Our warehouse group runs several sites where pickers push shelf carts between the aisles and the packing benches. We need a self-driving material handling cart with a rack. A worker loads it and picks a destination on its screen, and it drives there alone among people. Our own automation team will build and maintain it.

Aisles are narrow, so the cart must turn on the spot and move sideways. When it docks head-on at a bench, it may touch it at a creep. It must notice an overload and refuse to drive. If it dies in an aisle, one person must be able to push it clear, lengthwise or sideways. The air is dusty and the concrete has worn joints.

The team has a sheet-metal and machining shop and two fitters. Its deburring tumbler takes parts up to 300 mm.

| Need | Target or limit |
|---|---|
| Payload | 110 kg: 60 low down, 25 on each of two upper levels |
| Upper levels | two totes each, 400 x 300, 300 mm tall |
| Loading heights | 300 to 1,350 mm |
| Speed | 1 m/s |
| Stop from full speed | within 0.7 m of detecting a person |
| Size over everything | 1,400 x 750 x 1,550 mm |
| Turning | in a 1.6 m aisle |
| Empty mass | 110 kg at most |
| Floor | 5 mm steps, 3% slopes |
| Run time | 8 hours, then a night on the site's 10 A chargers for 25.2 V lithium packs |
| Screen | site standard, 13.3 inch, VESA 75 |
| Safety | ISO 3691-4, people detection to PL d |
| Volume | 60 a year |
| Cost | EUR 25,000 in parts and labour; EUR 5,000 for tooling in all |

The designer's answer:

**What the load and the floor ask**

The pieces add up to about 92 kg empty, so 202 kg laden: 1,980 N, or 495 N a wheel on four wheels. With 2% rolling resistance assumed, a 3% slope takes 1,980 x 0.05 = 99 N. Under an even load, the side load on a wheel is at most its grip, taken as 0.6 x 495 = 297 N at the floor. For tipping I use a lighter 80 kg, to be safe.

**Going sideways and still stopping in time**

Two driven wheels with casters turn on the spot but can't move sideways. Two steered drives with two casters can, but they stop too late. With 8 N m brakes on 203 mm wheels, two give 158 N. Down a 3% slope 98 N of that is left, and 202 kg needs 202 / (2 x 98) = 1.0 m from 1 m/s.

Four steered drives brake with 315 N. The same slope leaves 256 N: 0.39 m of braking plus 0.18 m for 184 ms of scanner, relay and brake delay, so 0.58 m. Each corner therefore gets a steered, driven wheel, 720 apart lengthwise and 350 across.

The wheels are bought direct-drive hub motors, so there is no drive gearbox to make. Four at 6 N m rated push with 236 N against the 99 N needed, and 94 rpm gives 1 m/s. Sideways the cart keeps to 0.3 m/s and to rated torque. With only the shelves laden and the centre of mass taken 0.65 m up, 130 x 9.81 x 0.175 / 0.65 = 343 N would lift one side. The brakes' 315 N comes within a tenth of that, but even if a side lifts, the stop can't tip the cart over: from 0.3 m/s its centre of mass can rise only 0.3² / (2 x 9.81) = 0.005 m, and tipping over takes 0.023 m.

**A wheel that floats and weighs**

On a rigid frame, a 5 mm step under one wheel unloads another, so each drive floats. A 94 N/mm die spring carries 160 N empty. The payload adds 270 N and 2.9 mm, out of 4.5 mm of upward travel. A 5 mm step shares out as 1.25 mm at each spring, and the payload leaves 1.6 mm for it. Downward travel from the empty height is 1.5 mm.

The spring pushes on a 1 kN load cell, which gives the overload warning. The motor plate meets its stop at 160 + 4.5 x 94 = 583 N, well below the cell's limit.

A plain sliding shaft would bind under side load and spoil that reading, so the drive runs on a size 20 ball guide. The side load gives 297 x 0.311 = 92 N m at its block, and the spring's offset of 62 mm adds 27 N m. The most uneven load allowed below adds 130 / 495 = 26%, which makes 150 N m. The block takes 200 N m.

**Turning the fork**

Scrubbing a 50 mm tyre on the spot takes about 0.6 x 495 x 0.05 / 4 = 3.7 N m. A 20:1 worm gearmotor gives 2.6 N m, and a 20 to 50 tooth belt raises that to 6.5 N m before belt loss; I count on 6. Its 75 rpm become 180° a second. Sideways needs 90° and a spin 64°, so ±135° is ample. The motor lies beside the bearings because a motor above them would raise the lid.

The shaft turns in two 6005 bearings 64 mm apart. At the lower one it bends with 297 x 0.27 = 80 N m; on a 25 mm section with a 12 mm bore (1,450 mm³) that is 55 MPa, or 70 under the uneven load. A notch factor of 2.5 at the sharp shoulder makes 175 MPa, below S355's fatigue limit of about 200. It is welded into a folded 6 mm S235 yoke. The wheel's cable rises through the shaft to a slip ring, so steering never twists it.

One 6061 block holds both bearings and the guide's rail. The rail's screw holes stop 9.7 mm deep, which leaves 1.5 mm to the bearing bore beyond the drill point.

**A frame without a welding fixture**

Wheel, fork and bearings fill the height up to a lid at 365 mm. Shelves at 785 and 1,190 mm leave 372 mm for the 300 mm totes, and the posts stand 1,000 mm apart for two of them.

A welded frame of 30 x 30 x 2 steel tube weighs 1.76 kg/m against 0.91 for slotted 30 mm aluminium profile. Over some 15 m that is about 13 kg, and welding needs a fixture. Sawn 6063 profile with blind M8 screws needs neither, and its slots take panels, drives and electronics wherever they fall. Eight milled gussets stiffen the rack's feet.

**Panels and housings inside the tooling limit**

Skins, lid and shelves are laser-cut 5052, 2 to 2.5 mm thick, folded where an edge needs stiffness. They don't fit the tumbler, so their edges are broken on a router. The uprights, at 297.5 mm, do fit.

The corner housings carry undercuts, shelves and screw towers. Moulds for a left and a right one would overrun the tooling budget, so they are sintered in PA12, as are caps, guards and grip.

**Seeing people, touching benches**

Each corner housing holds a camera and a 270° scanner facing along the diagonal. Opposite corners form a channel, so both channels see every side. The 80 mm housings keep the cart narrow but only take PL b scanners.

At a bench the scanner fields leave out the bumper's width, and speed falls to 0.15 m/s. The cart then carries 202 x 0.15² / 2 = 2.3 J. Two springs preloaded to 106 N and reaching 192 N over 24 mm absorb 3.6 J. Pressure-sensitive edges trip at 25 N, before the bar yields.

**Power and leads**

A mean draw of 150 W, still an estimate, needs 1,200 Wh in 8 hours; 80% of a 25.2 V 60 Ah pack gives 1,210 Wh. Recharging 48 Ah at 10 A takes about 5 hours. The pack sits low in a folded tub between the wheels, with computers and safety gear beside it. Two fans with clip-on filters cool it.

Each drive has one power plug, one bus plug and two encoder leads to the safe speed monitor. Corner leads pass a port in the end skin, a clip on the leg and a grommet in the tub. A standby battery releases the brakes by key, and each turn of the key steers the wheels to the next direction for pushing.

**Building and reaching it**

Base frame first, then four finished drives and the tested tub from below, then skins, corners, bumper, lid and rack. The lid comes out with the rack standing. Beneath it, an adjuster over each load cell sets that wheel's share. The fan filters have their own hatch.

**Check against the brief**

- Payload: the springs and drives carry 110 kg at the stated levels. With its centre 100 mm to one side, the drives there reach their stops and no longer weigh it. So besides more than 110 kg in all, the controller refuses to set off while any cell reads over 560 N. That is 23 N short of the stop, and above the 430 + 1.25 x 94 = 548 N of an even full load on a 5 mm step. Stop and limit both rise by what the adjusters take up of the ballast. The limit also bars a full load with its centre more than (560 - 430) x 2 x 350 / 1,079 = 84 mm to one side. Braking laden is to be tested.
- Totes and heights: met; 372 mm clear, surfaces at 365, 785 and 1,190 mm.
- Speed: met; 94 rpm gives 1 m/s, and at 1.5 N m/A takes about 15 V of the pack's 25 V.
- Stop: 0.58 m calculated down the slope, and 220 / (2 x 250) + 0.18 = 0.62 m with 18 kg of ballast. Both sums start the brakes at once, but the motors brake first: the time to notice that they fail must be worked out, and 0.7 - 0.62 = 0.08 m is left for it. To be tested.
- Size: met; 1,237 x 678 x 1,374 mm over safety edge, screen, housings and light, and 1,490 mm high with totes on top, within 1,400 x 750 x 1,550 mm.
- Turning: not yet shown with the scanners on. The bumper's corners sweep a 1,423 mm circle, which fits the aisle, but a scanner field 0.3 m outward round a spin would need about 2.0 m. As the corners run along their circle, the field is set to reach 0.3 m ahead of them on it, not outward. That leaves (1,600 - 1,423) / 2 = 88 mm a side for the scanners' error and the cart's place in the aisle; whether this is enough must still be checked. Going sideways: met; the wheels steer past 90°.
- Touching a bench: 2.3 J against the 3.6 J of the bumper's springs; to be tested. The fields beside the bumper stay on, so at scanner height the bench's front may be no wider than the bumper. Whether the sites' benches are so must be asked of the warehouse group. Each touch also trips the edges, and a worker must then back the cart off by joystick. So it can't yet leave a bench alone: the safety relay must let it back off by itself, or it must stop short of touching.
- Mass: about 92 kg by the sum of the pieces, against 110 kg; the 80 kg in the model's data is too low. To be weighed.
- Slope: met, 236 N against 99 N. Steps: the travel suffices with an even load only. From (583 - 548) x 2 x 350 / 1,079 = 23 mm off centre, a drive meets its stop on a 5 mm step; what the other wheels then carry must be worked out, and crossing at speed is to be tested.
- Refusing to drive when overloaded and pushing a dead cart: to be tested.
- Run time: not shown, as 1,210 Wh against 1,200 Wh is no margin on an estimated draw, and missed with 18 kg of ballast: rolling it takes 18 x 9.81 x 0.02 = 3.5 W at 1 m/s, or 28 Wh in 8 hours, where 10 Wh are spare. Part of the ballast must be a larger battery; to be tested. Charging: about 5 hours; to be tested. At 10 A, a 10 A fuse would have no margin. Loaded to three quarters, a fuse needs 10 / 0.75 = 13.3 A: the charge port has 15 A, with a 16 A socket and leads of 1.5 mm² to match.
- Screen: met, VESA 75.
- Dust: the fans are filtered, the vents opposite are not; to be tested.
- ISO 3691-4: still to be assessed. PL d: not shown. The scanners are PL b, and the two-channel chain must still be validated. This is the main open risk. Scanners certified to PL d must replace the PL b ones, as nothing else guards the sides and rear; they need larger housings and a new stopping sum.
- Volume: no process needs a mould or die, but the hours that 60 carts a year take the shop and its two fitters must still be worked out. Parts over 300 mm must be deburred outside the tumbler.
- Cost: neither parts and labour nor tooling is costed yet; both must be before release, and PL d scanners cost more than PL b ones. Stock profile, folded sheet, sintered nylon and bought hub motors serve it.

Two hazards stay open. The narrow track means that a push of about 80 x 9.81 x 0.175 / 1.19 = 115 N at the top shelf lifts two wheels of the empty cart. The wheels must stand wider apart, with ballast low down; how much has to be worked out for ISO 3691-4, within the 72 mm and 18 kg that the brief leaves for this and the larger scanner housings together. Even all of it gives only 110 x 9.81 x 0.211 / 1.19 = 191 N, and whether that will do must still be checked. The bumper is 606 mm wide against 678 over the housings, so the outer 36 mm on each side rely on the scanners alone, as do the cart's sides and rear. All of these need the PL d scanners.

**Easy to tip, and not yet PL d**

The model that follows has neither the wider track, with its ballast and larger battery, nor the PL d scanners yet. Both hold up its release; the room left round a spin can be checked in trials.

design.py (build123d, millimetres) builds the pieces and their assembly, and ends with product, the parts list, where each made piece names the folder of its shop programs. Its other words: bodies: what moves as one, the first standing still; joins: how the copies of a body hold; joints: a tree, each at 0 in the pose drawn; stops: copies that meet at the end of a range; couples: gears, screws, belts and cables; rolls: how it runs on the floor; springs: their two ends; cables: drawn only; order: each copy with the way it comes from, and how far; show: about six seconds of the product at work; along: threaded on before the wire is fixed; carries: the load of its use; yearly: how many are made in a year; spec: the ratings, loads, sizes and flows of such a product; drives: what moves each axis; tools: tool points with their payload; tolerances: datums, sizes and fits that matter, by piece. Part 1 of 4:

FILE: design.py
"""Self-driving material handling cart: four steered drive wheels in a closed chassis, under a rack with two shelves."""
import math
from collections import namedtuple

from build123d import *


# ---- Frame and rack: 30 series profile, slot 8. The bumper is at +x.
LENGTH, WIDTH, PROFILE = 1060, 570, 30
SKIRT_Z, LID_Z, MID_Z, TOP_Z = 60, 365, 785, 1190
PANEL_T, SKIN_T, SKIN_LIP = 2.5, 2, 12
EDGE_BREAK = 0.3  # at 45 degrees, on both sides of the cut edges of lid, shelves, skins, edge carrier and tub ends
SLOT_W, SLOT_LIP, SLOT_ROOM, SLOT_SIDE, SLOT_DEPTH = 8.2, 2.2, 16.5, 5.4, 9
CORE_D, VOID_D, VOID_AT, PROFILE_R, KEY_HOLE_D = 6.8, 4.2, 11.6, 2, 7
HALF, RIB = PROFILE / 2, 0.15
POST_X, POST_Y = LENGTH / 2 - HALF, WIDTH / 2 - HALF
SKIN_X, SKIN_Y = LENGTH / 2 + SKIN_T, WIDTH / 2 + SKIN_T
FRAME_TOP = LID_Z - PANEL_T
FRAME_Z, MID_RAIL_Z, TOP_RAIL_Z = (z - PANEL_T - HALF for z in (LID_Z, MID_Z, TOP_Z))
HANG_Z = FRAME_TOP - PROFILE
LONG_RAIL, SHORT_RAIL = LENGTH - 2 * PROFILE, WIDTH - 2 * PROFILE
SKIN_H, LIP_NOTCH = FRAME_TOP - SKIRT_Z, 5
FOOT_Z = SKIRT_Z + LIP_NOTCH  # uprights and legs end behind the skins, just above the lip's bend
UPRIGHT, POST = FRAME_TOP - FOOT_Z, TOP_Z - PANEL_T - FRAME_TOP
CROSS_X, LEG_X, LEG = 165, 225, HANG_Z - FOOT_Z  # the legs back the side skins
ANGLE, ANGLE_T = 28, 4.5  # brackets that keep the rear wide rail from rolling
MID_PANEL = 1040
PANEL_GAP = 2  # round posts and gussets
GUSSET_L, GUSSET_H, GUSSET_W, GUSSET_LEG, GUSSET_STRUT, GUSSET_TIP = 85, 70, 20, 5, 4, 8
GUSSET_FOOT_SCREW, GUSSET_POST_SCREW = 42, 36
SHELF_SCREWS = [(x, y) for y in (POST_Y, -POST_Y) for x in (-450, 0, 450)]
LID_SCREWS = [(0, POST_Y), (0, -POST_Y), *((x, y) for x in (POST_X, -POST_X) for y in (-80, 80))]
TOP_SCREWS = [*SHELF_SCREWS, (POST_X, 0), (-POST_X, 0)]
SKIN_SCREW_Y = -75
HATCH_L, HATCH_H, HATCH_LAP, HATCH_BOLT_X = 250, 140, (20, 10), 115  # in the far skin, over the fan filters
SIDE_BOLT_Z, END_BOLT_Z = (190, 280), 235  # under the corner housings

# ---- Corner housings, measured from the outer corner of the skins
POD, POD_R, POD_OUT, POD_WALL, POD_Z, POD_TOP, CAP_T = 80, 28, 12, 2, 120, 355, 5
POD_H = POD_TOP - CAP_T - POD_Z
POD_AXIS, POD_BOLT, POD_WING, POD_WING_T = 21, -HALF - SKIN_T, 58, 8
CAP_SCREWS = [(18, POD_BOLT), (POD_BOLT, 18)]
PANEL_HOLE_D = 22.3  # IEC 60947-5-1 mounting hole
POD_BOLT_Z, POD_TUBE_D, POD_BAND = (145, 325), 16.5, 40
CAMERA_Z, PORT_Y, PORT_W, PORT_H, LEAD_Y, LEAD_PITCH = 275, 245, 17, 48, 248, 6.5  # the port in the end skin passes RJ45, USB and M12 plugs
SCANNER_D, SCANNER_H, SCANNER_HEAD_D, SCANNER_HEAD_H, POD_SHELF_T = 52, 50, 40, 22, 4
SCANNER_SCREWS, SCANNER_LEAD, SCANNER_LEAD_D, SCANNER_RIB = [(-5, -17), (-5, 17)], (-8, 0), 20, 16
SCANNER_TURN = 45  # each scanner looks out along its corner's diagonal, so that its 270 degrees take in one side and one end
BRACKET_T, BRACKET_W, BRACKET_FACE, BRACKET_HEEL, BRACKET_NOTCH = 2, 42, 20, -22, 16
CAMERA_W, CAMERA_T, LENS_D, LENS_L, CAMERA_SCREWS = 22, 10, 11, 8, [(-8, -8), (8, 8)]
CAMERA_X = POD_AXIS + BRACKET_FACE - BRACKET_T - CAMERA_T
BRACKET_Z = POD_Z + SCANNER_H + POD_SHELF_T
WINDOW_D, WINDOW_T = 16, 2
GUARD_WING, GUARD_WING_T = 75, 14
SLEEVE_D, SLEEVE_L, SLEEVE_SEAT = 9, 4, 3  # keeps a screw from crushing nylon

# ---- Bumper
BUMPER_W, BUMPER_Z, BUMPER_GAP, TUBE_WALL = 606, 77, 30, 2
BAR_X = SKIN_X + PROFILE + BUMPER_GAP + HALF
EDGE_H, EDGE_DEPTH, EDGE_Z, CARRIER_T, CARRIER_DROP, CARRIER_SCREWS = 32, 22, 52, 2, 26, (-270, 0, 270)
ROD_Y, ROD_D, ROD_COLLAR_D, BUMPER_TRAVEL = 225, 14, 18, 24
BUSH_D, BUSH_FLANGE_D, BUSH_FLANGE, BUSH_LAND, BUSH_LAND_OVAL, BUSH_OVAL = 20, 26, 3, 5, 14.8, 17
BUSH_L = BUSH_FLANGE + PROFILE
EDGE_LEAD_Y, CARRIER_LEAD, LEAD_HOLE_D = -30, 16, 8  # the upper edge's lead; the lower one's lies opposite
STRIP_H, STRIP_DEPTH, STRIP_FOOT = 23, 6, 5  # the upper edge covers the face of the bar
ROD_COLLAR = BUMPER_GAP - BUSH_FLANGE - BUMPER_TRAVEL
ROD_GROOVE = BUMPER_GAP - BUSH_FLANGE + BUSH_L
ROD_L, ROD_GROOVE_D, ROD_GROOVE_W = ROD_GROOVE + 5, 12, 1.35  # for a DIN 6799 clip 12
SPRING_Y, SPRING_D, SPRING_WIRE, SPRING_COILS, SPRING_FREE = 190, 20, 1.8, 10, 84  # 53 N each at rest and 96 N at the stop, so the edges trip before the bar yields
CUP_HOLE_D, CUP_D, CUP_FLOOR, SEAT_FLANGE, SEAT_SPIGOT, SEAT_PIN = 24, 23.6, 2, 2, 8, 18
SPRING_X = SKIN_X + TUBE_WALL + CUP_FLOOR
SPRING_L = BAR_X - HALF - SEAT_FLANGE - SPRING_X

# ---- Screen, grip, console box and stack light
OUTER_X = POST_X + PROFILE
RACK_MID = MID_Z - PANEL_T
SCREEN_Y, SCREEN_Z, SCREEN_W, SCREEN_H, SCREEN_T, SCREEN_POST = 62, 1035, 330, 205, 28, 305
VESA, VESA_PLATE, VESA_T, VESA_BOLTS = 75, 95, 5, (-30, 30)  # VESA MIS-D 75
GRIP_Y, GRIP_WALL, STICK_D, STICK_Y = -192, 3, 14, -4
GRIP_CORE_D, GRIP_CORE_L, GRIP_LEAD_Y, GRIP_KEY = 20, 70, 12, 2
GRIP_ROWS = [(0, 15, 17, 0), (50, 16.5, 20, 0), (105, 19, 24, 1), (150, 20, 26, 2), (175, 16.5, 20, 0), (195, 11, 11.5, STICK_Y)]  # height, half depth, half width, shift
GRIP_H, GRIP_LEAD_Z = GRIP_ROWS[-1][0], 28
BOX_W, BOX_D, BOX_H, BOX_Z, BOX_WALL, BOX_SCREWS, BOX_LEAD_Z, RESET_D = 34, 32, 86, 704, 2.5, (-20, 20), 34, 12
BOX_LEAD, HUB_SIZE = (14, 11.2), (22, 24, 10)
STATION_Y, STATION_W, STATION_D, STATION_EAR, STATION_BOLTS = -80, 68, 53, 3, (-44, 44)  # the stop button beside the grip
LIGHT_D, LIGHT_Z, LIGHT_BASE, LIGHT_TIER, LIGHT_CAP, LIGHT_OUT = 42, 1078, 125, 52, 15, 26
LIGHT_NECK_D, LIGHT_NECK = 30, 6
LIGHT_BRACKET_T, LIGHT_BRACKET_R, LIGHT_BRACKET_W, LIGHT_BOLTS, LIGHT_PITCH = 5, 7.5, 36, (-30, -50), 24

# ---- Wheel module: x points outboard from the steering axis, heights are above the floor
WHEELBASE, TRACK, STEER_RANGE = 720, 350, 135
WHEEL_D, TYRE_W, HUB_D, STATOR_D, STATOR_L = 203, 50, 165, 130, 28
AXLE_Z, AXLE_D, AXLE_FLATS, AXLE_END = WHEEL_D / 2, 20, 10, 68
INLINE_D, INLINE_L, INLINE_Z, TIE_Z, TIE_W, TIE_HOLE_D = 11, 45, 140, 170, 2.5, 6  # the hub motor's plug
YOKE_T, YOKE_R, YOKE_GAP, YOKE_SHOULDER, YOKE_W, YOKE_TIP_W, YOKE_PAST, YOKE_Z = 6, 6, 84, 16, 70, 40, 22, 217
INLINE_Y = (YOKE_GAP - INLINE_D) / 2
SHIELD_T, SHIELD_W, SHIELD_R, SHIELD_ROOM, SHIELD_BOLT_X, SHIELD_LUG = 1.5, 16, 15.5, 7.5, 27, 3  # between the wheel's cable and the tread
SHAFT_BORE, SHAFT_FLARE, SPIGOT_D, COLLAR_D, COLLAR_H = 12, 3.5, 24, 36, 6
SEAT_D, LAND_D, JOURNAL_D, PRESS = 30, 28, 25, 0.04
KEY_W, KEY_H, KEY_L, KEY_SUNK = 8, 7, 14, 4  # DIN 6885 A
BELT_PITCH, BELT_W, BELT_BACK, BIG_TEETH, SMALL_TEETH, BELT_CENTRES, WORM_RATIO = 5, 15, 1.7, 50, 20, 135.4, 20  # HTD 450-5M-15
BIG_R, SMALL_R = (round(n * BELT_PITCH / math.pi / 2 - 0.57, 2) for n in (BIG_TEETH, SMALL_TEETH))
GROOVE_W, GROOVE_DEPTH, PULLEY_W = 3.2, 2.2, 17
PULLEY_Z = YOKE_Z + YOKE_T + COLLAR_H
SPOKES, SPOKE_WINDOW_R, SPOKE_WINDOW_W, SPOKE_WINDOW_ARC = 4, 25.5, 11, 40
PIN_R, PIN_D, PIN_L, PIN_SUNK, BUFFER_D, BUFFER_H, BUFFER_STUD, BUFFER_ANGLE = 32, 6, 16, 9, 9, 9, 5, 152
PIN_SEAT_D = PIN_D + 0.05  # room for retaining compound
RING_D, RING_H, HEAD_SCREWS, HEAD_SEAT, HEAD_LEAD, HEAD_LEAD_D, HEAD_LEAD_Z = 50, 8, [(-32, -6), (-32, 6)], 4.5, (-55, -35), 10, 249
BASE_Z, BASE_T, FLOAT_DOWN, FLOAT_UP = 257, 6, 1.5, 4.5  # the motor plate: all that it carries floats with the wheel
BASE_TOP = BASE_Z + BASE_T
BASE_HALF = [(-86, 44, 6), (-62, 44, 10), (-32, 56, 10), (50, 56, 10), (112, 46, 10), (166, 24, 10)]
HAT_Z, HAT_T, HAT_R, HAT_W, HAT_BRIM, HAT_BOLT_Y, HAT_END = BASE_TOP + FLOAT_UP, 4, 5, 106, 160, 70, 12
HAT_BOLT_X = (CROSS_X - WHEELBASE / 2, POST_X - WHEELBASE / 2)
DECK_Z, DECK_END, HAT_CUT = HAT_Z + HAT_T, -63, 14
BEARING_D, BEARING_W, BEARING_SPACER, SEAL_D, SEAL_W = 47, 12, 52, 35, 4  # 6005, H7 seats
HOUSING_L, HOUSING_W, HOUSING_BACK, HOUSING_H, HOUSING_PILOT_D, HOUSING_FLOOR = 65, 60, 37, 89, 46, 7
HOUSING_BOLTS = [(x, y) for x in (-21.5, 21.5) for y in (-23.5, 23.5)]
BEARING_Z, HOUSING_TOP = (BASE_Z + HOUSING_FLOOR, BASE_Z + HOUSING_FLOOR + BEARING_W + BEARING_SPACER), BASE_Z + HOUSING_H
CLIP_Z, CLIP_T, CLIP_GROOVE_D, CLIP_GROOVE_W = BEARING_Z[1] + BEARING_W + 0.2, 1.75, 49.5, 1.85  # DIN 472, 47
NECK_CLIP_T, NECK_GROOVE_D, NECK_GROOVE_W, SHAFT_TOP = 1.2, 23.9, 1.3, HOUSING_TOP - 2  # DIN 471, 25
SLIP_D, SLIP_L, SLIP_FLANGE, SLIP_OUTLET, SLIP_ROOM_D, SLIP_ROOM, SLIP_DRIVER = 16, 51, 2, 5.5, 17, 53, 10  # the slip ring hangs in the shaft
SLIP_BOLTS = HOUSING_BOLTS[1:3]
GUIDE_W, GUIDE_H, GUIDE_L, GUIDE_PITCH, GUIDE_GRIP = 20, 17.5, 90, 60, 9  # profile rail size 20, ISO 12090
BLOCK_W, BLOCK_L, BLOCK_H, BLOCK_TAP, BLOCK_BOLTS = 44, 77.5, 30, 6, [(y, z) for y in (-16, 16) for z in (-18, 18)]
GUIDE_X, GUIDE_Z, BLOCK_Z = 1 - HOUSING_BACK, BASE_TOP + 0.5 + GUIDE_L / 2, DECK_Z + 0.5 + BLOCK_L / 2
GUIDE_BOLT_Z = (GUIDE_Z - GUIDE_PITCH / 2, GUIDE_Z + GUIDE_PITCH / 2)
WEB_T, WEB_W, WEB_TOP, WEB_FOOT_Y, WEB_SIDE_Z = 12, HAT_W - 2 * HAT_T, 336, (-26, 26), (290, 310)  # the guide plate
WEB_X = GUIDE_X - BLOCK_H - WEB_T / 2
STOP_D, STOP_L = 8, HAT_T + FLOAT_UP + BASE_T + FLOAT_DOWN  # shoulder screw ISO 7379
COIL_AT, COIL_D, COIL_BORE, COIL_FREE, COIL_L, COIL_RATE, DOWEL_L = (-50, 37), 20, 10, 51, 49.3, 94, 20  # die spring ISO 10243, N/mm; its length under the empty cart
DOWEL_SEAT_D = COIL_BORE - 0.02  # reamed H7: a press fit for the spring's dowel, ISO 2338 m6
PLATE_Z, PLATE_T, PLATE_SPIGOT = BASE_TOP + COIL_L, 5, 8
CELL_Z, CELL_D, CELL_H, CELL_STUD, CELL_BUTTON, CELL_CAP_T, CELL_CAP_BOLT_Y = PLATE_Z + PLATE_T, 20, 12, 8, 6, 6, (30, 43)
ADJUSTER_D, ADJUSTER_L, ADJUSTER_BORE, ADJUSTER_FLATS, ADJUSTER_HEAD, ADJUSTER_NECK_D, ADJUSTER_NECK, ADJUSTER_GAP = 10, 21, 6.2, 13, 5, 8.6, 2.5, 1  # M10 x 1: 94 N a turn, two turns each way
MOTOR_KEY_W, MOTOR_KEY_TO = 3, 6.2  # DIN 6885, 3 x 3
MOTOR_BOLTS, MOTOR_SLOT, MOTOR_SHAFT_D = [(x, y) for x in (-16, 16) for y in (-16, 16)], 4, 10
GUARD_Z, GUARD_WALL, GUARD_BIG, GUARD_SMALL, GUARD_NECK_D, GUARD_LUG = 225, 2, 46, 28, 48, 4
GUARD_BOLTS = [(x, j * y) for x, y in ((-48, 22.5), (45, 47.5), (104, 39.5)) for j in (1, -1)]
DRIVER_L, DRIVER_W, DRIVER_X, DRIVER_Z, BOARD_T, BOARD_R = 110, 96, -139, HAT_Z + 12, 1.6, 3
DRIVER_BOLTS = [(x, y) for x in (-50, 50) for y in (-36, 36)]
DRIVER_PLUGS = {"power": (-25, 37), "wheel": (-9, 0), "bus": (4, 39), "steer": (-11, -37), "encoder": (50, -12), "cell": (50.5, 16)}

# ---- Electronics tub
TUB_L, TUB_W, TUB_Z, TUB_T, TUB_LOW_WALL, TUB_BRIM, TUB_BOLT_X = 295, 500, 80, 2, 135, 566, 120
TUB_END_X, TUB_END_T, TUB_END_W, TUB_END_Z, TUB_END_BOLTS = CROSS_X - HALF, 1.5, 506, (190, 360), (-130, 130)
TUB_FLOOR = TUB_Z + TUB_T
BATTERY_L, BATTERY_W, BATTERY_H = 260, 160, 125
BATTERY_SOCKETS, BATTERY_SOCKET = [(-98, -42), (-98, 42)], (30, 24, 10)  # on top, in windows of the deck: load and charger
PAD_L, PAD_W, PAD_T, PAD_FITTED, PAD_Y = 220, 20, 5, 3.5, 68  # the battery squeezes the pads by 30%
HOLD_H = BATTERY_H + 2 * PAD_FITTED + TUB_T
HOLD_TOP, HOLD_BOLTS = TUB_FLOOR + HOLD_H, [(x, y) for x in (-100, 100) for y in (-97, 97)]
POWER_L, POWER_W, POWER_X, POWER_Z = 170, 130, 30, HOLD_TOP - TUB_T + 10
POWER_BOLTS = [(x, y) for x in (-79, 0, 79) for y in (-59, 0, 59)]
POWER_PLUGS = {"minus": (0, 38), "plus": (-8, -42), "feed": (16, -52), "resistor": (-36, -55), "logic": (36, -55),
               "computer": (36, 55), "safety": (20, 55), "standby": (-17, 55), "fans": (-36, 55)}
POWER_DRIVE_PLUG, POWER_BUS_PLUG = (74, 40), (74, 16)
IMU_X, IMU_BOLTS = -95, [(x, y) for x in (-19, 19) for y in (-19, 19)]
DECK_STANDOFFS = [*((POWER_X + x, y) for x, y in POWER_BOLTS), *((IMU_X + x, y) for x, y in IMU_BOLTS)]
COMPUTER, COMPUTER_H, COMPUTER_X, BAY_Y, COMPUTER_BOLTS = 120, 55, 65, 178, [(x, y) for x in (-45, 45) for y in (-45, 45)]
FAN, FAN_T, FAN_PITCH, FAN_X, FAN_Z, GRILLE_T, FILTER_T, VENT_Z = 80, 25, 71.5, 45, 190, 4, 11, 160  # in the side walls, out of the tyres' tracks
RAIL_L, RAIL_H, RAIL_BOLT_X = 280, 7.5, 128  # EN 60715, 35 x 7.5
RELAY, CONTACTOR, CONVERTER, SWITCH, STANDBY = (-85, 67.5, 110), (-25, 45, 85), (21, 40, 105), (59, 30, 90), (98, 40, 110)  # place, width, height
MONITOR_L, MONITOR_H, MONITOR_T, MONITOR_EAR, MONITOR_BOLT_X, MONITOR_Z = 126, 80, 40, 3, 71, 283
RESISTOR_Z, RESISTOR_BOLT_X = 235, 45
GROMMET_X, GROMMET_D, END_GROMMET_Y, END_GROMMET_Z = 105, 40, (-TRACK / 2, 0, TRACK / 2), 306
MAIN_SWITCH_Y, SWITCH_DEPTH, SOCKET_Y, SOCKET_DEPTH, RELEASE_Y, RELEASE_DEPTH, REAR_PANEL_Z = -40, 62, 40, 30, 95, 45, 255
SWITCH_BLOCK, SWITCH_NECK = 46, 24
CLIP_REACH, EDGE_CLIP_Z, HARNESS_REACH = 4.5, (165, 265), POST_Y - HALF - LEAD_Y  # cable clips on the front skin and on the legs

CORNERS = [(1, 1), (1, -1), (-1, 1), (-1, -1)]
X, Y, Z = Vector(1, 0, 0), Vector(0, 1, 0), Vector(0, 0, 1)
UP, DOWN = (Align.CENTER, Align.CENTER, Align.MIN), (Align.CENTER, Align.CENTER, Align.MAX)
PITCH = {3: 0.5, 4: 0.7, 5: 0.8, 6: 1, 8: 1.25, 10: 1}
CLEAR = {3: 3.4, 4: 4.5, 5: 5.5, 6: 6.6, 8: 9}
STANDOFF_D, CLINCH_D = 4.2, 6.4

# ---- Drilled holes: mouth, direction, diameter, full depth, and length of thread
Drilled = namedtuple("Drilled", "at along d depth thread", defaults=[0])


def across(way, d, heights, x=0):
    return [Drilled(Vector(x, 0, z) + way * HALF, -way, d, PROFILE + 2) for z in heights]


def end_taps(length, x=0):
    return [Drilled((x, 0, 0), Z, 8, 26, 22), Drilled((x, 0, length), -Z, 8, 26, 22)]


UPRIGHT_HOLES = [h for way in (X, Y) for h in across(way, KEY_HOLE_D, [FRAME_Z - FOOT_Z])]
POST_HOLES = [h for way in (X, Y) for h in across(way, KEY_HOLE_D, (MID_RAIL_Z - FRAME_TOP, TOP_RAIL_Z - FRAME_TOP))]
BASE_RAIL_HOLES = [*end_taps(LONG_RAIL), *(h for way, x in ((X, CROSS_X), (Y, LEG_X)) for h in across(way, KEY_HOLE_D, (LONG_RAIL / 2 - x, LONG_RAIL / 2 + x)))]
WIDE_RAIL_HOLES = [*end_taps(SHORT_RAIL, -HALF), *across(Y, KEY_HOLE_D, (SHORT_RAIL / 2 - SCREEN_Y, SHORT_RAIL / 2 - GRIP_Y), HALF)]
LEG_HOLES = end_taps(LEG)[1:]
SCREEN_POST_HOLES = [end_taps(0)[0], *across(X, CLEAR[4], [SCREEN_Z - RACK_MID + z for z in VESA_BOLTS])]
BAR_HOLES = across(X, KEY_HOLE_D, [BUMPER_W / 2 + y for y in (-POST_Y, -ROD_Y, -SPRING_Y, EDGE_LEAD_Y, SPRING_Y, ROD_Y, POST_Y)])
CUP_HOLES = [Drilled((HALF, 0, BUMPER_W / 2 + y), -X, CUP_HOLE_D, 5) for y in (-SPRING_Y, SPRING_Y)]
BUSH_HOLES = across(X, BUSH_D, (BUMPER_W / 2 - ROD_Y, BUMPER_W / 2 + ROD_Y))
TUBE_HOLES = [Drilled((HALF, 0, BUMPER_W / 2 + y), -X, d, depth) for y in (-POST_Y, POST_Y) for d, depth in ((13, 5), (CLEAR[6], PROFILE + 2))]
GUSSET_HOLES = [Drilled((GUSSET_FOOT_SCREW, 0, GUSSET_W / 2), Y, CLEAR[6], 48), Drilled((0, GUSSET_POST_SCREW, GUSSET_W / 2), X, CLEAR[6], 56)]
BUFFERS = [tuple(Vector(PIN_R, 0).rotate(Axis.Z, a))[:2] for a in (BUFFER_ANGLE, -BUFFER_ANGLE)]
BASE_TAPS = [Drilled((x, y, 0), Z, d, BASE_T + 3, BASE_T + 2) for d, spots in ((3, HEAD_SCREWS), (4, GUARD_BOLTS + BUFFERS)) for x, y in spots]
DOWEL_HOLE = Drilled((*COIL_AT, 0), Z, DOWEL_SEAT_D, BASE_T + 2)
HAT_STANDOFF_HOLES = [Drilled((DRIVER_X + x, y, 0), Z, STANDOFF_D, HAT_T + 2) for x, y in DRIVER_BOLTS]
HOUSING_TAPS = [*(Drilled((x, y, BASE_T), Z, 5, 14, 12) for x, y in HOUSING_BOLTS), *(Drilled((x, y, HOUSING_H), -Z, 4, 13, 10) for x, y in SLIP_BOLTS),
                *(Drilled((GUIDE_X, 0, z - BASE_Z), X, 5, 9.7, 8.4) for z in GUIDE_BOLT_Z)]
WEB_H = WEB_TOP - DECK_Z
WEB_HOLES = [*(Drilled((0, y, 0), Z, 6, 16.5, 14) for y in (0, *WEB_FOOT_Y)), *(Drilled((0, j * WEB_W / 2, z - DECK_Z), Y * -j, 6, 16.5, 14) for j in (1, -1) for z in WEB_SIDE_Z),
             *(Drilled((0, y, WEB_H), -Z, 5, 14, 12) for y in CELL_CAP_BOLT_Y), *(Drilled((-WEB_T / 2, y, BLOCK_Z + z - DECK_Z), X, CLEAR[5], WEB_T + 2) for y, z in BLOCK_BOLTS)]
CELL_CAP_HOLES = [Drilled((0, 0, 0), Z, ADJUSTER_D, CELL_CAP_T + 4, CELL_CAP_T + 2.5), *(Drilled((WEB_X - COIL_AT[0], y - COIL_AT[1], 0), Z, CLEAR[5], CELL_CAP_T + 2) for y in CELL_CAP_BOLT_Y)]
PLATE_TAP = Drilled((0, 0, PLATE_T), -Z, 6, PLATE_T + PLATE_SPIGOT + 2, PLATE_T + PLATE_SPIGOT)
YOKE_TAPS = [Drilled((i * SHIELD_BOLT_X, 0, YOKE_Z + YOKE_T - AXLE_Z), -Z, 4, YOKE_T + 3, YOKE_T + 2) for i in (1, -1)]
VESA_TAPS = [Drilled((0, y, VESA_T), -Z, 4, VESA_T + 3, VESA_T + 2) for y in VESA_BOLTS]
ROD_TAP = Drilled((0, 0, 0), Z, 8, 26, 21)


# ---- Sketches and features that many pieces share
def outline(points, plane=Plane.XY):
    """A face through corners (x, y) or (x, y, radius)."""
    with BuildSketch(plane) as face:
        Polygon(*[p[:2] for p in points], align=None)
        for x, y, r in (p for p in points if len(p) == 3):
            fillet(face.vertices().sort_by_distance((x, y, 0))[0], r)
    return face.sketch


def bent(line, t, r, plane):
    """The section of a sheet with its bends; line is the face that has the metal on its left."""
    line = [Vector(*p) for p in line]
    ways = [(b - a).normalized() for a, b in zip(line, line[1:])]
    near, far = [], []
    for k, p in enumerate(line):
        sides = ways[max(k - 1, 0):k + 1]
        q = p + Z.cross(sides[0] + sides[-1]) * t / (1 + sides[0].dot(sides[-1]))
        turn = sides[0].cross(sides[-1]).Z
        near.append((p.X, p.Y, *([r + t if turn > 0 else r] if turn else [])))
        far.append((q.X, q.Y, *([r if turn > 0 else r + t] if turn else [])))
    return outline(near + far[::-1], plane)


def turned(points):
    """Revolves (radius, height) corners about z."""
    revolve(outline(points, Plane.XZ), Axis.Z)


def pin(at, along, d, length, mode=Mode.ADD):
    with Locations(Plane(at, z_dir=along)):
        Cylinder(d / 2, length, align=UP, mode=mode)


def pierce(at, along, d, depth):
    pin(at, along, d, depth, Mode.SUBTRACT)


def block(low, high, mode=Mode.ADD):
    with Locations(low):
        Box(*(b - a for a, b in zip(low, high)), align=Align.MIN, mode=mode)


def drill(holes):
    for h in holes:
        d = h.d - PITCH[h.d] if h.thread else h.d
        pierce(h.at, h.along, d, h.depth)
        if h.thread:
            pierce(h.at, h.along, h.d, h.thread)
        with Locations(Plane(Vector(h.at) + h.along * h.depth, z_dir=h.along)):
            Cone(d / 2, 0, 0.3 * d, align=UP, mode=Mode.SUBTRACT)


def profile_corners(cells):
    """The outline of a slotted profile, one or two cells wide, anticlockwise."""
    floor = SLOT_ROOM / 2 - (SLOT_DEPTH - SLOT_SIDE)
    flank = [(SLOT_W / 2, 0), (SLOT_W / 2, SLOT_LIP), (SLOT_ROOM / 2, SLOT_LIP), (SLOT_ROOM / 2, SLOT_SIDE), (floor, SLOT_DEPTH)]
    slot = [(-u, v) for u, v in flank] + flank[::-1]
    corners = []
    for start, way, count in (((-cells, -1), X, cells), ((cells, -1), Y, 1), ((cells, 1), -X, cells), ((-cells, 1), -Y, 1)):
        start = Vector(*start) * HALF
        corners.append((start.X, start.Y, PROFILE_R))
        corners += [tuple(start + way * (HALF + k * PROFILE + u) + Z.cross(way) * v)[:2] for k in range(count) for u, v in slot]
    return corners


def profile_bores(cells):
    """Cores and corner voids, as (x, y, diameter)."""
    cores = [((2 * k + 1 - cells) * HALF, 0, CORE_D) for k in range(cells)]
    return cores + [(i * (VOID_AT + (cells - 1) * HALF), j * VOID_AT, VOID_D) for i, j in CORNERS]


WIDE_VOID = [(i * x, j * y) for i, j, turn in ((1, 1, 1), (-1, 1, -1), (-1, -1, 1), (1, -1, -1)) for x, y in [(9, 3.5), (4.7, 8.5), (4.7, 12.8)][::turn]]


def slotted(length, holes, cells=1):
    with BuildPart() as part:
        extrude(outline(profile_corners(cells)), length)
        for x, y, d in profile_bores(cells):
            pierce((x, y, 0), Z, d, length)
        if cells == 2:
            extrude(outline(WIDE_VOID), length, mode=Mode.SUBTRACT)
        drill(holes)
    return part.part


def tube(outer, inner, height):
    with BuildPart() as part:
        Cylinder(outer / 2, height, align=UP)
        pierce((0, 0, 0), Z, inner, height)
    return part.part


# ---- Frame and rack
def make_upright():
    return slotted(UPRIGHT, UPRIGHT_HOLES)


def make_post():
    return slotted(POST, POST_HOLES)


def make_base_rail():
    return slotted(LONG_RAIL, BASE_RAIL_HOLES)


def make_shelf_rail():
    return slotted(LONG_RAIL, end_taps(LONG_RAIL))


def make_cross_rail():
    return slotted(SHORT_RAIL, end_taps(SHORT_RAIL))


def make_leg():
    return slotted(LEG, LEG_HOLES)


def make_corner_bracket():
    """Its legs lie on x = 0 and y = 0."""
    with BuildPart() as part:
        extrude(outline([(0, 0), (ANGLE, 0), (ANGLE, ANGLE_T), (ANGLE_T, ANGLE), (0, ANGLE)]), ANGLE / 2, both=True)
        block((ANGLE_T, ANGLE_T, 3 - ANGLE / 2), (ANGLE, ANGLE, ANGLE / 2 - 3), Mode.SUBTRACT)
        pierce((HALF, 0, 0), Y, CLEAR[8], ANGLE_T)
        pierce((0, HALF, 0), X, CLEAR[6], ANGLE_T)
    return part.part


def make_wide_rail():
    return slotted(SHORT_RAIL, WIDE_RAIL_HOLES, cells=2)


def make_screen_post():
    return slotted(SCREEN_POST, SCREEN_POST_HOLES)


def gusset_corners():
    """The outer and the inner triangle, with the strut between them."""
    slope = math.atan2(GUSSET_H - GUSSET_TIP, GUSSET_L - GUSSET_TIP)
    top = GUSSET_H + (GUSSET_TIP - GUSSET_LEG) * math.tan(slope) - GUSSET_STRUT / math.cos(slope)
    toe = GUSSET_LEG + (top - GUSSET_LEG) / math.tan(slope)
    return ([(0, 0, 1), (GUSSET_L, 0, 1), (GUSSET_L, GUSSET_TIP, 3), (GUSSET_TIP, GUSSET_H, 3), (0, GUSSET_H, 1)],
            [(GUSSET_LEG, GUSSET_LEG, 4.5), (toe, GUSSET_LEG, 4.5), (GUSSET_LEG, top, 4.5)])


def make_gusset():
    """The holes run on through the strut, for the key."""
    outer, window = gusset_corners()
    with BuildPart() as part:
        extrude(outline(outer), GUSSET_W)
        extrude(outline(window), GUSSET_W, mode=Mode.SUBTRACT)
        drill(GUSSET_HOLES)
    return part.part


def panel(length, width, screws, notch=0):
    with BuildPart() as part:
        with BuildSketch():
            RectangleRounded(length, width, 2)
            if notch:
                with Locations(*[(i * POST_X, j * POST_Y) for i, j in CORNERS]):
                    RectangleRounded(notch, notch, 1.5, mode=Mode.SUBTRACT)
            with Locations(*screws):
                Circle(CLEAR[6] / 2, mode=Mode.SUBTRACT)
        extrude(amount=PANEL_T)
    return part.part


GUSSETS = [(Vector(i * POST_X, j * POST_Y, FRAME_TOP) + way * HALF, way) for i, j in CORNERS for way in (X * -i, Y * -j)]


def make_lid():
    """Clears posts and gussets, and comes out with the rack standing: lifted over the gussets, tilted 30 degrees and drawn out at the front."""
    side, toe, post = GUSSET_W / 2 + PANEL_GAP, HALF + GUSSET_L + PANEL_GAP, PROFILE - GUSSET_W / 2 + PANEL_GAP
    quarter = [(SKIN_X, POST_Y - toe), (POST_X - side, POST_Y - toe), (POST_X - side, POST_Y - post), (POST_X - post, POST_Y - side), (POST_X - toe, POST_Y - side), (POST_X - toe, SKIN_Y)]
    with BuildPart() as part:
        extrude(outline([(i * x, j * y, 3) for i, j in ((1, 1), (-1, 1), (-1, -1), (1, -1)) for x, y in quarter[::i * j]]), PANEL_T)
        for spot in LID_SCREWS:
            pierce((*spot, 0), Z, CLEAR[6], PANEL_T)
    return part.part


def make_middle_shelf():
    return panel(MID_PANEL, WIDTH, SHELF_SCREWS, notch=PROFILE + 2 * PANEL_GAP)


def make_top_shelf():
    return panel(LENGTH, WIDTH, TOP_SCREWS)


def skin(width, holes, notches=(), ports=()):
    """Stands on the frame's face y = 0, outside toward -y, with z from the skirt; holes are (x, height above the floor, diameter). A lip is notched round the uprights."""
    with BuildPart() as part:
        if notches:
            extrude(bent([(-SKIN_T, SKIN_H), (-SKIN_T, 0), (SKIN_LIP - SKIN_T, 0)], SKIN_T, SKIN_T, Plane.YZ), width / 2, both=True)
            for x in notches:
                block((x - HALF - 2, -SKIN_T, 0), (x + HALF + 2, SKIN_LIP, LIP_NOTCH), Mode.SUBTRACT)
        else:
            block((-width / 2, -SKIN_T, 0), (width / 2, 0, SKIN_H))
        with BuildSketch(Plane.XZ):
            for x, z, d in holes:
                with Locations((x, z - SKIRT_Z)):
                    Circle(d / 2)
            for x in ports:
                with Locations((x, CAMERA_Z - SKIRT_Z)):
                    SlotOverall(PORT_H, PORT_W, rotation=90)
        extrude(amount=SKIN_T, mode=Mode.SUBTRACT)
    return part.part


END_SKIN_HOLES = [(x, z, CLEAR[6]) for x in (-POST_Y, POST_Y) for z in (BUMPER_Z, END_BOLT_Z, *POD_BOLT_Z)]


def make_side_skin():
    """One guard hole of the two is used, so that both sides share the outline."""
    return skin(LENGTH, [(x, z, CLEAR[6]) for x in (-POST_X, POST_X) for z in (BUMPER_Z, *SIDE_BOLT_Z)], notches=(-POST_X, POST_X))


def make_service_skin():
    """The far side: a hand reaches the fan filters through its opening."""
    blank = make_side_skin()
    with BuildPart() as part:
        add(blank)
        with BuildSketch(Plane.XZ):
            with Locations((0, FAN_Z - SKIRT_Z)):
                RectangleRounded(HATCH_L - 2 * HATCH_LAP[0], HATCH_H - 2 * HATCH_LAP[1], 8)
                with GridLocations(2 * HATCH_BOLT_X, 0, 2, 1):
                    Circle(CLINCH_D / 2)
        extrude(amount=SKIN_T, mode=Mode.SUBTRACT)
    return part.part


def make_filter_hatch():
    with BuildPart() as part:
        with BuildSketch():
            RectangleRounded(HATCH_L, HATCH_H, 10)
            with GridLocations(2 * HATCH_BOLT_X, 0, 2, 1):
                Circle(3, mode=Mode.SUBTRACT)
        extrude(amount=SKIN_T)
    return part.part


def make_front_skin():
    holes = [(SKIN_SCREW_Y, FRAME_Z, CLEAR[6]), (EDGE_LEAD_Y, BUMPER_Z, LEAD_HOLE_D + 2), *((y, BUMPER_Z, BUSH_FLANGE_D) for y in (-ROD_Y, ROD_Y))]
    return skin(WIDTH, END_SKIN_HOLES + holes, ports=(-PORT_Y, PORT_Y))


def make_rear_skin():
    holes = [(-y, REAR_PANEL_Z, PANEL_HOLE_D) for y in (MAIN_SWITCH_Y, SOCKET_Y, RELEASE_Y)]
    return skin(WIDTH, END_SKIN_HOLES + holes, notches=(-POST_Y, POST_Y), ports=(-PORT_Y, PORT_Y))


# ---- Corner housings
def pod_section(inset=0, z=0):
    with BuildSketch(Plane.XY.offset(z)) as face:
        with Locations((POD_OUT, POD_OUT)):
            RectangleRounded(POD - 2 * inset, POD - 2 * inset, POD_R - inset)
        with Locations((inset, inset)):
            Rectangle(POD, POD, align=Align.MAX, mode=Mode.SUBTRACT)
    return face.sketch


POD_FACE = POD_OUT + POD / 2
WINDOW_X = POD_FACE - WINDOW_T - 0.5


def clocked(x, y):
    """A point of the scanner, about the axis of its housing."""
    return tuple(Vector(x, y).rotate(Axis.Z, SCANNER_TURN))[:2]


def winged_section(inset=0, z=0):
    """The wing covers the cable port in the end skin."""
    with BuildSketch(Plane.XY.offset(z)) as face:
        add(pod_section(inset))
        add(outline([(inset, inset), (inset, inset - POD_WING), (POD_WING_T - inset / 2, inset - POD_WING, 6 - inset), (POD / 2 - 1.25 * inset, POD_BOLT)]))
    return face.sketch


def corner_housing(mirrored):
    """Wraps the corner of the skins; the camera looks along x, and the scanner hangs under the shelf. Two screws hold it from outside."""
    with BuildPart() as part:
        extrude(winged_section(), POD_H)
        extrude(winged_section(POD_WALL), POD_H - POD_WALL, mode=Mode.SUBTRACT)
        extrude(pod_section(POD_WALL, POD_H), -POD_WALL, mode=Mode.SUBTRACT)
        extrude(winged_section(POD_WALL / 2, SCANNER_H), POD_SHELF_T)
        block((POD_OUT - POD / 2 + POD_WALL, POD_WALL - POD_WING, SCANNER_H + POD_SHELF_T), (POD_WALL, POD_WALL, POD_H - POD_BAND), Mode.SUBTRACT)
        for x, y, d in (*((*clocked(*p), CLEAR[4]) for p in SCANNER_SCREWS), (*clocked(*SCANNER_LEAD), SCANNER_LEAD_D)):
            pierce((POD_AXIS + x, POD_AXIS + y, SCANNER_H), Z, d, POD_SHELF_T)
        for z in POD_BOLT_Z:
            pin((0, POD_BOLT, z - POD_Z), X, POD_TUBE_D, POD_FACE)
        extrude(winged_section(), POD_H, mode=Mode.INTERSECT)
        for z in POD_BOLT_Z:
            pierce((0, POD_BOLT, z - POD_Z), X, SLEEVE_D + 0.2, SLEEVE_SEAT)
            pierce((SLEEVE_SEAT, POD_BOLT, z - POD_Z), X, 12.5, POD_FACE)
        for x, y in CAP_SCREWS:
            pin((x, y, POD_H), -Z, 11, 12)
            block(*(((0, y - 5.5, POD_H - 12), (x, y + 5.5, POD_H)) if y < 0 else ((x - 5.5, 0, POD_H - 12), (x + 5.5, y, POD_H))))
            pierce((x, y, POD_H), -Z, 5, 9.5)
        pin((WINDOW_X - 1.5, POD_AXIS, CAMERA_Z - POD_Z), X, WINDOW_D + 4, 2.5)
        pierce((WINDOW_X, POD_AXIS, CAMERA_Z - POD_Z), X, WINDOW_D + 0.4, 2 * WINDOW_T)
        pierce((WINDOW_X, POD_AXIS, CAMERA_Z - POD_Z), -X, WINDOW_D - 4, POD_WALL)
        if mirrored:
            mirror(about=Plane.XZ, mode=Mode.REPLACE)
    return part.part


def make_corner_housing_left():
    return corner_housing(False)


def make_corner_housing_right():
    return corner_housing(True)


def make_housing_cap():
    with BuildPart() as part:
        extrude(pod_section(), CAP_T)
        chamfer(part.faces().sort_by(Axis.Z)[-1].edges(), 1)
        pierce((POD_AXIS, POD_AXIS, 0), Z, PANEL_HOLE_D, CAP_T)
        for x, y in CAP_SCREWS:
            pierce((x, y, 0), Z, CLEAR[4], CAP_T)
    return part.part


def make_scanner_guard():
    with BuildPart() as part:
        extrude(pod_section(), PROFILE)
        extrude(outline([(0, 0), (-GUARD_WING, 0), (-GUARD_WING + 8, GUARD_WING_T, 6), (GUARD_WING_T, GUARD_WING_T), (GUARD_WING_T, -GUARD_WING + 8, 6), (0, -GUARD_WING)]), PROFILE)
        pierce((POD_AXIS + 2, POD_AXIS + 2, 0), Z, 48, PROFILE - 4)
        for at, way in (((POD_BOLT, 0, HALF), Y), ((0, POD_BOLT, HALF), X)):
            pierce(at, way, SLEEVE_D + 0.2, SLEEVE_SEAT)
            pierce(Vector(at) + way * SLEEVE_SEAT, way, 12.5, POD)
    return part.part


def camera_bracket(hand):
    """The scanner's screws hold its foot, which is notched round the scanner's leads. The camera looks through the upright."""
    height = CAMERA_Z - BRACKET_Z
    with BuildPart() as part:
        extrude(bent([(BRACKET_HEEL, 0), (BRACKET_FACE, 0), (BRACKET_FACE, height + 14)], BRACKET_T, BRACKET_T, Plane.XZ), BRACKET_W / 2, both=True)
        with BuildSketch():
            with Locations(Rot(0, 0, hand * SCANNER_TURN)):
                with Locations(*SCANNER_SCREWS):
                    Circle(CLEAR[4] / 2)
                with Locations((SCANNER_LEAD[0] + 4, 0)):
                    RectangleRounded(BRACKET_W, BRACKET_NOTCH, 3, align=(Align.MAX, Align.CENTER))
        extrude(amount=BRACKET_T, mode=Mode.SUBTRACT)
        for y, z, d in ((0, 0, LENS_D + 0.5), *((*p, CLEAR[3]) for p in CAMERA_SCREWS)):
            pierce((BRACKET_FACE, y, height + z), -X, d, BRACKET_T)
    return part.part


def make_camera_bracket_left():
    return camera_bracket(1)


def make_camera_bracket_right():
    return camera_bracket(-1)


def make_camera_window():
    with BuildPart() as part:
        Cylinder(WINDOW_D / 2, WINDOW_T, align=UP)
    return part.part


def make_camera():
    with BuildPart() as part:
        Box(CAMERA_W, CAMERA_W, CAMERA_T, align=UP)
        pin((0, 0, CAMERA_T), Z, LENS_D, LENS_L)
        for x, y in CAMERA_SCREWS:
            pierce((x, y, 0), Z, 3, CAMERA_T)
    return part.part


def make_scanner():
    """Hangs from z = 0; the narrower lower end is its window. It looks along x, and is blind for 90 degrees about the rib at its back."""
    with BuildPart() as part:
        turned([(0, 0), (0, -SCANNER_H - SCANNER_HEAD_H), (SCANNER_HEAD_D / 2 - 2, -SCANNER_H - SCANNER_HEAD_H, 2), (SCANNER_HEAD_D / 2, -SCANNER_H), (SCANNER_D / 2, -SCANNER_H), (SCANNER_D / 2, 0)])
        block((2 - SCANNER_D / 2, -SCANNER_RIB / 2, 2 - SCANNER_H - SCANNER_HEAD_H), (0, SCANNER_RIB / 2, -SCANNER_H))
        for x, y in SCANNER_SCREWS:
            pierce((x, y, 0), -Z, 4, 8)
    return part.part


def make_stop_button():
    with BuildPart() as part:
        turned([(0, -42), (11, -42), (11, 0), (14.5, 0), (14.5, 5), (11, 5), (11, 9), (20, 9), (20, 17, 4), (8, 20), (0, 20)])
    return part.part


def make_panel_nut():
    with BuildPart() as part:
        with BuildSketch():
            RegularPolygon(13.5, 6, major_radius=False)
            Circle(11, mode=Mode.SUBTRACT)
        extrude(amount=4)
    return part.part


def make_antenna():
    with BuildPart() as part:
        turned([(0, -12), (11, -12), (11, 0), (17, 0), (17, 12, 6), (0, 12)])
    return part.part


def grommet(hole, bore, sheet, flange):
    with BuildPart() as part:
        turned([(bore / 2, -sheet - 2), (hole / 2, -sheet - 2), (hole / 2 + min(1.5, hole / 10), -sheet), (hole / 2, -sheet), (hole / 2, 0), (flange / 2, 0), (flange / 2, 2.5, 2), (bore / 2, 2.5)])
    return part.part


def make_cable_bush():
    """Lines the hole through the bumper rail; its flange lies in the skin."""
    with BuildPart() as part:
        turned([(3, SKIN_T), (LEAD_HOLE_D / 2 + 0.9, SKIN_T), (LEAD_HOLE_D / 2 + 0.9, 0), (LEAD_HOLE_D / 2 - 0.05, 0), (LEAD_HOLE_D / 2 - 0.05, -PROFILE), (3, -PROFILE)])
    return part.part


def make_bar_bush():
    """Lines the lead's hole through the core of the bumper bar; its flange lies on the floor of the rear slot."""
    r, core = KEY_HOLE_D / 2, PROFILE - 2 * SLOT_DEPTH
    with BuildPart() as part:
        turned([(r - 1, 1), (r + 0.5, 1), (r + 0.5, 0), (r - 0.05, 0), (r - 0.05, -core), (r - 1, -core)])
    return part.part


def make_cap_grommet():
    return grommet(PANEL_HOLE_D, 12, CAP_T, 27)


def make_port_grommet():
    """Slit, so that it goes round the leads once their plugs are through."""
    with BuildPart() as part:
        for grow, z, height, mode in ((2, -SKIN_T - 2, 2, Mode.ADD), (0, -SKIN_T, SKIN_T, Mode.ADD), (4, 0, 2.5, Mode.ADD), (-3, -SKIN_T - 2, SKIN_T + 4.5, Mode.SUBTRACT)):
            with BuildSketch(Plane.XY.offset(z)):
                SlotOverall(PORT_H + grow, PORT_W + grow)
            extrude(amount=height, mode=mode)
    return part.part


# ---- Bumper
EDGE_LEAD_HOLE = Drilled((HALF, 0, BUMPER_W / 2 + EDGE_LEAD_Y), -X, LEAD_HOLE_D, PROFILE + 2)


def make_bumper_rail():
    with BuildPart() as part:
        with BuildSketch():
            RectangleRounded(PROFILE, PROFILE, TUBE_WALL + 0.5)
            RectangleRounded(PROFILE - 2 * TUBE_WALL, PROFILE - 2 * TUBE_WALL, 0.5, mode=Mode.SUBTRACT)
        extrude(amount=BUMPER_W)
        drill([*BUSH_HOLES, *CUP_HOLES, *TUBE_HOLES, EDGE_LEAD_HOLE])
    return part.part


def make_bumper_bar():
    return slotted(BUMPER_W, BAR_HOLES)


def make_edge_carrier():
    with BuildPart() as part:
        extrude(bent([(-HALF, -CARRIER_T), (HALF - CARRIER_T, -CARRIER_T), (HALF - CARRIER_T, -CARRIER_DROP)], CARRIER_T, CARRIER_T, Plane.XZ), BUMPER_W / 2, both=True)
        for y in CARRIER_SCREWS:
            pierce((0, y, 0), -Z, CLEAR[6], CARRIER_T)
        pierce((HALF, -EDGE_LEAD_Y, -CARRIER_LEAD), -X, LEAD_HOLE_D, CARRIER_T)
    return part.part


def make_safety_edge():
    with BuildPart() as part:
        extrude(outline([(0, -EDGE_H / 2), (EDGE_DEPTH, -EDGE_H / 2, 11), (EDGE_DEPTH, EDGE_H / 2, 11), (0, EDGE_H / 2)], Plane.XZ), BUMPER_W / 2, both=True)
    return part.part


def make_upper_safety_edge():
    """Lies on the bar's face x = 0; its foot snaps into the slot."""
    foot = [(0, SLOT_W / 2), (-SLOT_LIP, SLOT_W / 2), (-SLOT_LIP, SLOT_W / 2 + 0.6), (-STRIP_FOOT, SLOT_W / 2 - 1.5)]
    body = [(0, HALF - STRIP_H), (STRIP_DEPTH, HALF - STRIP_H, 4), (STRIP_DEPTH, HALF, 4), (0, HALF)]
    with BuildPart() as part:
        extrude(outline(body + foot + [(x, -z) for x, z in foot[::-1]], Plane.XZ), BUMPER_W / 2, both=True)
    return part.part


BUSH_PROFILE = [(ROD_D / 2 + 0.5, 0), (BUSH_FLANGE_D / 2, 0), (BUSH_FLANGE_D / 2, BUSH_FLANGE), (BUSH_D / 2 + PRESS, BUSH_FLANGE),
                (BUSH_D / 2 + PRESS, BUSH_L - 0.5), (BUSH_D / 2 + PRESS - 0.5, BUSH_L), (ROD_D / 2, BUSH_L), (ROD_D / 2, 0.5)]
ROD_R = ROD_D / 2 - 0.1


def make_bumper_bush():
    """Pressed into the rail; its flange ends the stroke. The bore is oval, lying flat, and more so behind a short land, so that one end of the bar can yield alone."""
    with BuildPart() as part:
        turned(BUSH_PROFILE)
        for z, length in ((0, BUSH_LAND_OVAL), (BUSH_LAND, BUSH_OVAL)):
            with BuildSketch(Plane.XY.offset(z)):
                SlotOverall(length, ROD_D)
            extrude(amount=BUSH_L, mode=Mode.SUBTRACT)
    return part.part

def make_bumper_rod():
    with BuildPart() as part:
        turned([(0, 0), (ROD_COLLAR_D / 2, 0), (ROD_COLLAR_D / 2, ROD_COLLAR), (ROD_R, ROD_COLLAR), (ROD_R, ROD_GROOVE), (ROD_GROOVE_D / 2, ROD_GROOVE),
                (ROD_GROOVE_D / 2, ROD_GROOVE + ROD_GROOVE_W), (ROD_R, ROD_GROOVE + ROD_GROOVE_W), (ROD_R, ROD_L - 0.8), (ROD_R - 0.8, ROD_L), (0, ROD_L)])
        drill([ROD_TAP])
    return part.part


def make_bumper_spring():
    return tube(SPRING_D, SPRING_D - 2 * SPRING_WIRE, SPRING_L)


def make_spring_cup():
    """Stands on the rail's back wall, and guides the spring through the front one."""
    bore = SPRING_D / 2 + 0.5
    with BuildPart() as part:
        turned([(0, 0), (CUP_D / 2 - 0.8, 0), (CUP_D / 2, 0.8), (CUP_D / 2, PROFILE), (bore + 0.4, PROFILE), (bore, PROFILE - 2), (bore, CUP_FLOOR), (0, CUP_FLOOR)])
    return part.part


def make_spring_seat():
    """Its flange lies on the bar at z = 0, and its pin stands in a cross hole."""
    peg, spigot, top = KEY_HOLE_D / 2 - 0.15, SPRING_D / 2 - SPRING_WIRE - 0.3, SEAT_FLANGE + SEAT_SPIGOT
    with BuildPart() as part:
        turned([(0, -SEAT_PIN), (peg - 0.8, -SEAT_PIN), (peg, 0.8 - SEAT_PIN), (peg, 0), (SPRING_D / 2 + 1, 0), (SPRING_D / 2 + 1, SEAT_FLANGE),
                (spigot, SEAT_FLANGE), (spigot, top - 2), (spigot - 1, top), (0, top)])
    return part.part


def make_rod_clip():
    with BuildPart() as part:
        with BuildSketch():
            Circle(11.5)
            Circle(ROD_GROOVE_D / 2, mode=Mode.SUBTRACT)
            Rectangle(12, 10.45, align=(Align.MIN, Align.CENTER), mode=Mode.SUBTRACT)
        extrude(amount=1.3)
    return part.part


def end_cap(plug):
    with BuildPart() as part:
        extrude(outline([(i * HALF, j * HALF, PROFILE_R) for i, j in ((1, 1), (-1, 1), (-1, -1), (1, -1))]), 2)
        extrude(plug, -8)
    return part.part


def make_end_cap():
    with BuildSketch() as plug:
        Circle(CORE_D / 2 + RIB)
    return end_cap(plug.sketch)


def make_tube_plug():
    with BuildSketch() as plug:
        RectangleRounded(PROFILE - 2 * (TUBE_WALL - RIB), PROFILE - 2 * (TUBE_WALL - RIB), 2)
    return end_cap(plug.sketch)


# ---- Screen, grip, console box and light
VESA_HOLES = [(i * VESA / 2, j * VESA / 2) for i, j in CORNERS]


def make_screen_plate():
    with BuildPart() as part:
        with BuildSketch():
            RectangleRounded(VESA_PLATE, VESA_PLATE, 8)
            with Locations(*VESA_HOLES):
                Circle(2.5, mode=Mode.SUBTRACT)
        extrude(amount=VESA_T)
        drill(VESA_TAPS)
    return part.part


def make_screen():
    """Its back lies on z = 0."""
    with BuildPart() as part:
        with BuildSketch():
            RectangleRounded(SCREEN_W, SCREEN_H, 8)
        extrude(amount=SCREEN_T)
        chamfer(part.faces().sort_by(Axis.Z)[0].edges(), 5)
        block((-SCREEN_W / 2 + 16, -SCREEN_H / 2 + 16, SCREEN_T - 1), (SCREEN_W / 2 - 16, SCREEN_H / 2 - 16, SCREEN_T), Mode.SUBTRACT)
        for x, y in VESA_HOLES:
            pierce((x, y, 0), Z, 4, 8)
    return part.part


def grip_sections(wall, rows):
    with BuildPart() as part:
        for z, depth, width, shift in rows:
            with BuildSketch(Plane.XY.offset(z)):
                with Locations((0, shift)):
                    Ellipse(depth - wall, width - wall)
        loft()
    return part.part


def make_grip():
    """Two keys in the rail's slot keep it from turning."""
    room = [(GRIP_CORE_L, *GRIP_ROWS[1][1:]), *GRIP_ROWS[2:-1], (GRIP_H - 10, 13.5, 15, STICK_Y + 2)]
    outside, inside = grip_sections(0, GRIP_ROWS), grip_sections(GRIP_WALL, room)
    with BuildPart() as part:
        add(outside)
        add(inside, mode=Mode.SUBTRACT)
        block((0.2 - SLOT_W / 2, -16, -GRIP_KEY), (SLOT_W / 2 - 0.2, 16, 0))
        pierce((0, 0, -GRIP_KEY), Z, GRIP_CORE_D + 0.3, GRIP_KEY + GRIP_CORE_L + 1)
        block((-6, 6, GRIP_LEAD_Z - 4), (3, GRIP_LEAD_Y + 2, GRIP_CORE_L + 1), Mode.SUBTRACT)
        pierce((0, STICK_Y, GRIP_H), -Z, STICK_D + 0.3, 14)
        pierce((0, GRIP_LEAD_Y - 0.5, GRIP_LEAD_Z), -X, 7, PROFILE)
    return part.part


def make_grip_core():
    """Takes a pull on the grip into the rail."""
    with BuildPart() as part:
        Cylinder(GRIP_CORE_D / 2, GRIP_CORE_L, align=UP)
        chamfer(part.faces().sort_by(Axis.Z)[-1].edges(), 1)
        drill([ROD_TAP])
    return part.part


def make_joystick():
    with BuildPart() as part:
        turned([(0, -18), (STICK_D / 2, -18), (STICK_D / 2, 0), (10, 0), (6, 7), (6, 11), (12, 19, 8), (12, 41, 6), (0, 41)])
    return part.part


def make_console_box():
    """Open toward the post, which lies at x = 0."""
    with BuildPart() as part:
        for inset, mode in ((0, Mode.ADD), (BOX_WALL, Mode.SUBTRACT)):
            top, deep = BOX_H / 2 - inset, BOX_D - inset
            extrude(outline([(0, -top), (deep - 12, -top, 4), (deep, -top + 12, 4), (deep, top, 4), (0, top)], Plane.XZ), BOX_W / 2 - inset, both=True, mode=mode)
        for z in BOX_SCREWS:
            pin((0, 0, z), X, 16, BOX_D - 1)
            pierce((0, 0, z), X, SLEEVE_D + 0.2, SLEEVE_SEAT)
            pierce((SLEEVE_SEAT, 0, z), X, 12.5, BOX_D)
        pierce((BOX_D, 0, 0), -X, RESET_D + 0.3, BOX_WALL)
        pierce((BOX_D / 2, -BOX_W / 2, BOX_LEAD_Z), Y, 13, BOX_WALL)
        pierce((BOX_D / 2 + 1, -BOX_W / 2, 0), Y, 3, BOX_WALL)
        pierce((*BOX_LEAD, -BOX_H / 2), Z, 6, BOX_WALL)
        block((0, BOX_LEAD[1] - 3, -BOX_H / 2), (BOX_LEAD[0], BOX_LEAD[1] + 3, BOX_WALL - BOX_H / 2), Mode.SUBTRACT)
    return part.part


def make_reset_button():
    with BuildPart() as part:
        turned([(0, -18), (RESET_D / 2, -18), (RESET_D / 2, 0), (7.5, 0), (7.5, 1.5), (4.5, 1.5), (4.5, 3, 1), (0, 3)])
    return part.part


def make_console_hub():
    with BuildPart() as part:
        Box(*HUB_SIZE, align=UP)
    return part.part


def make_stop_station():
    """Hangs by two ears from z = 0, in a slot along y; the mushroom points to -x."""
    with BuildPart() as part:
        block((-HALF, -STATION_W / 2, -STATION_W), (STATION_D - HALF, STATION_W / 2, 0))
        fillet(part.edges().filter_by(Axis.X), 4)
        block((-10, STATION_BOLTS[0] - 9, -STATION_EAR), (10, STATION_BOLTS[1] + 9, 0))
        for y in STATION_BOLTS:
            pierce((0, y, 0), -Z, CLEAR[6], STATION_EAR)
        pin((-HALF, 0, -STATION_W / 2), -X, 29, 12)
        pin((-HALF - 12, 0, -STATION_W / 2), -X, 40, 11)
    return part.part


def make_light_bracket():
    """Lies against the post at y = 0, and carries the light on z = 0."""
    with BuildPart() as part:
        extrude(bent([(LIGHT_OUT + 14, 0), (0, 0), (0, LIGHT_BOLTS[1] - 10)], LIGHT_BRACKET_T, LIGHT_BRACKET_R, Plane.YZ), LIGHT_BRACKET_W / 2, both=True)
        for z in LIGHT_BOLTS:
            pierce((0, 0, z), Y, CLEAR[6], LIGHT_BRACKET_T)
        for x, d in ((-LIGHT_PITCH / 2, 5), (0, 6), (LIGHT_PITCH / 2, 5)):
            pierce((x, LIGHT_OUT, 0), -Z, d, LIGHT_BRACKET_T)
    return part.part
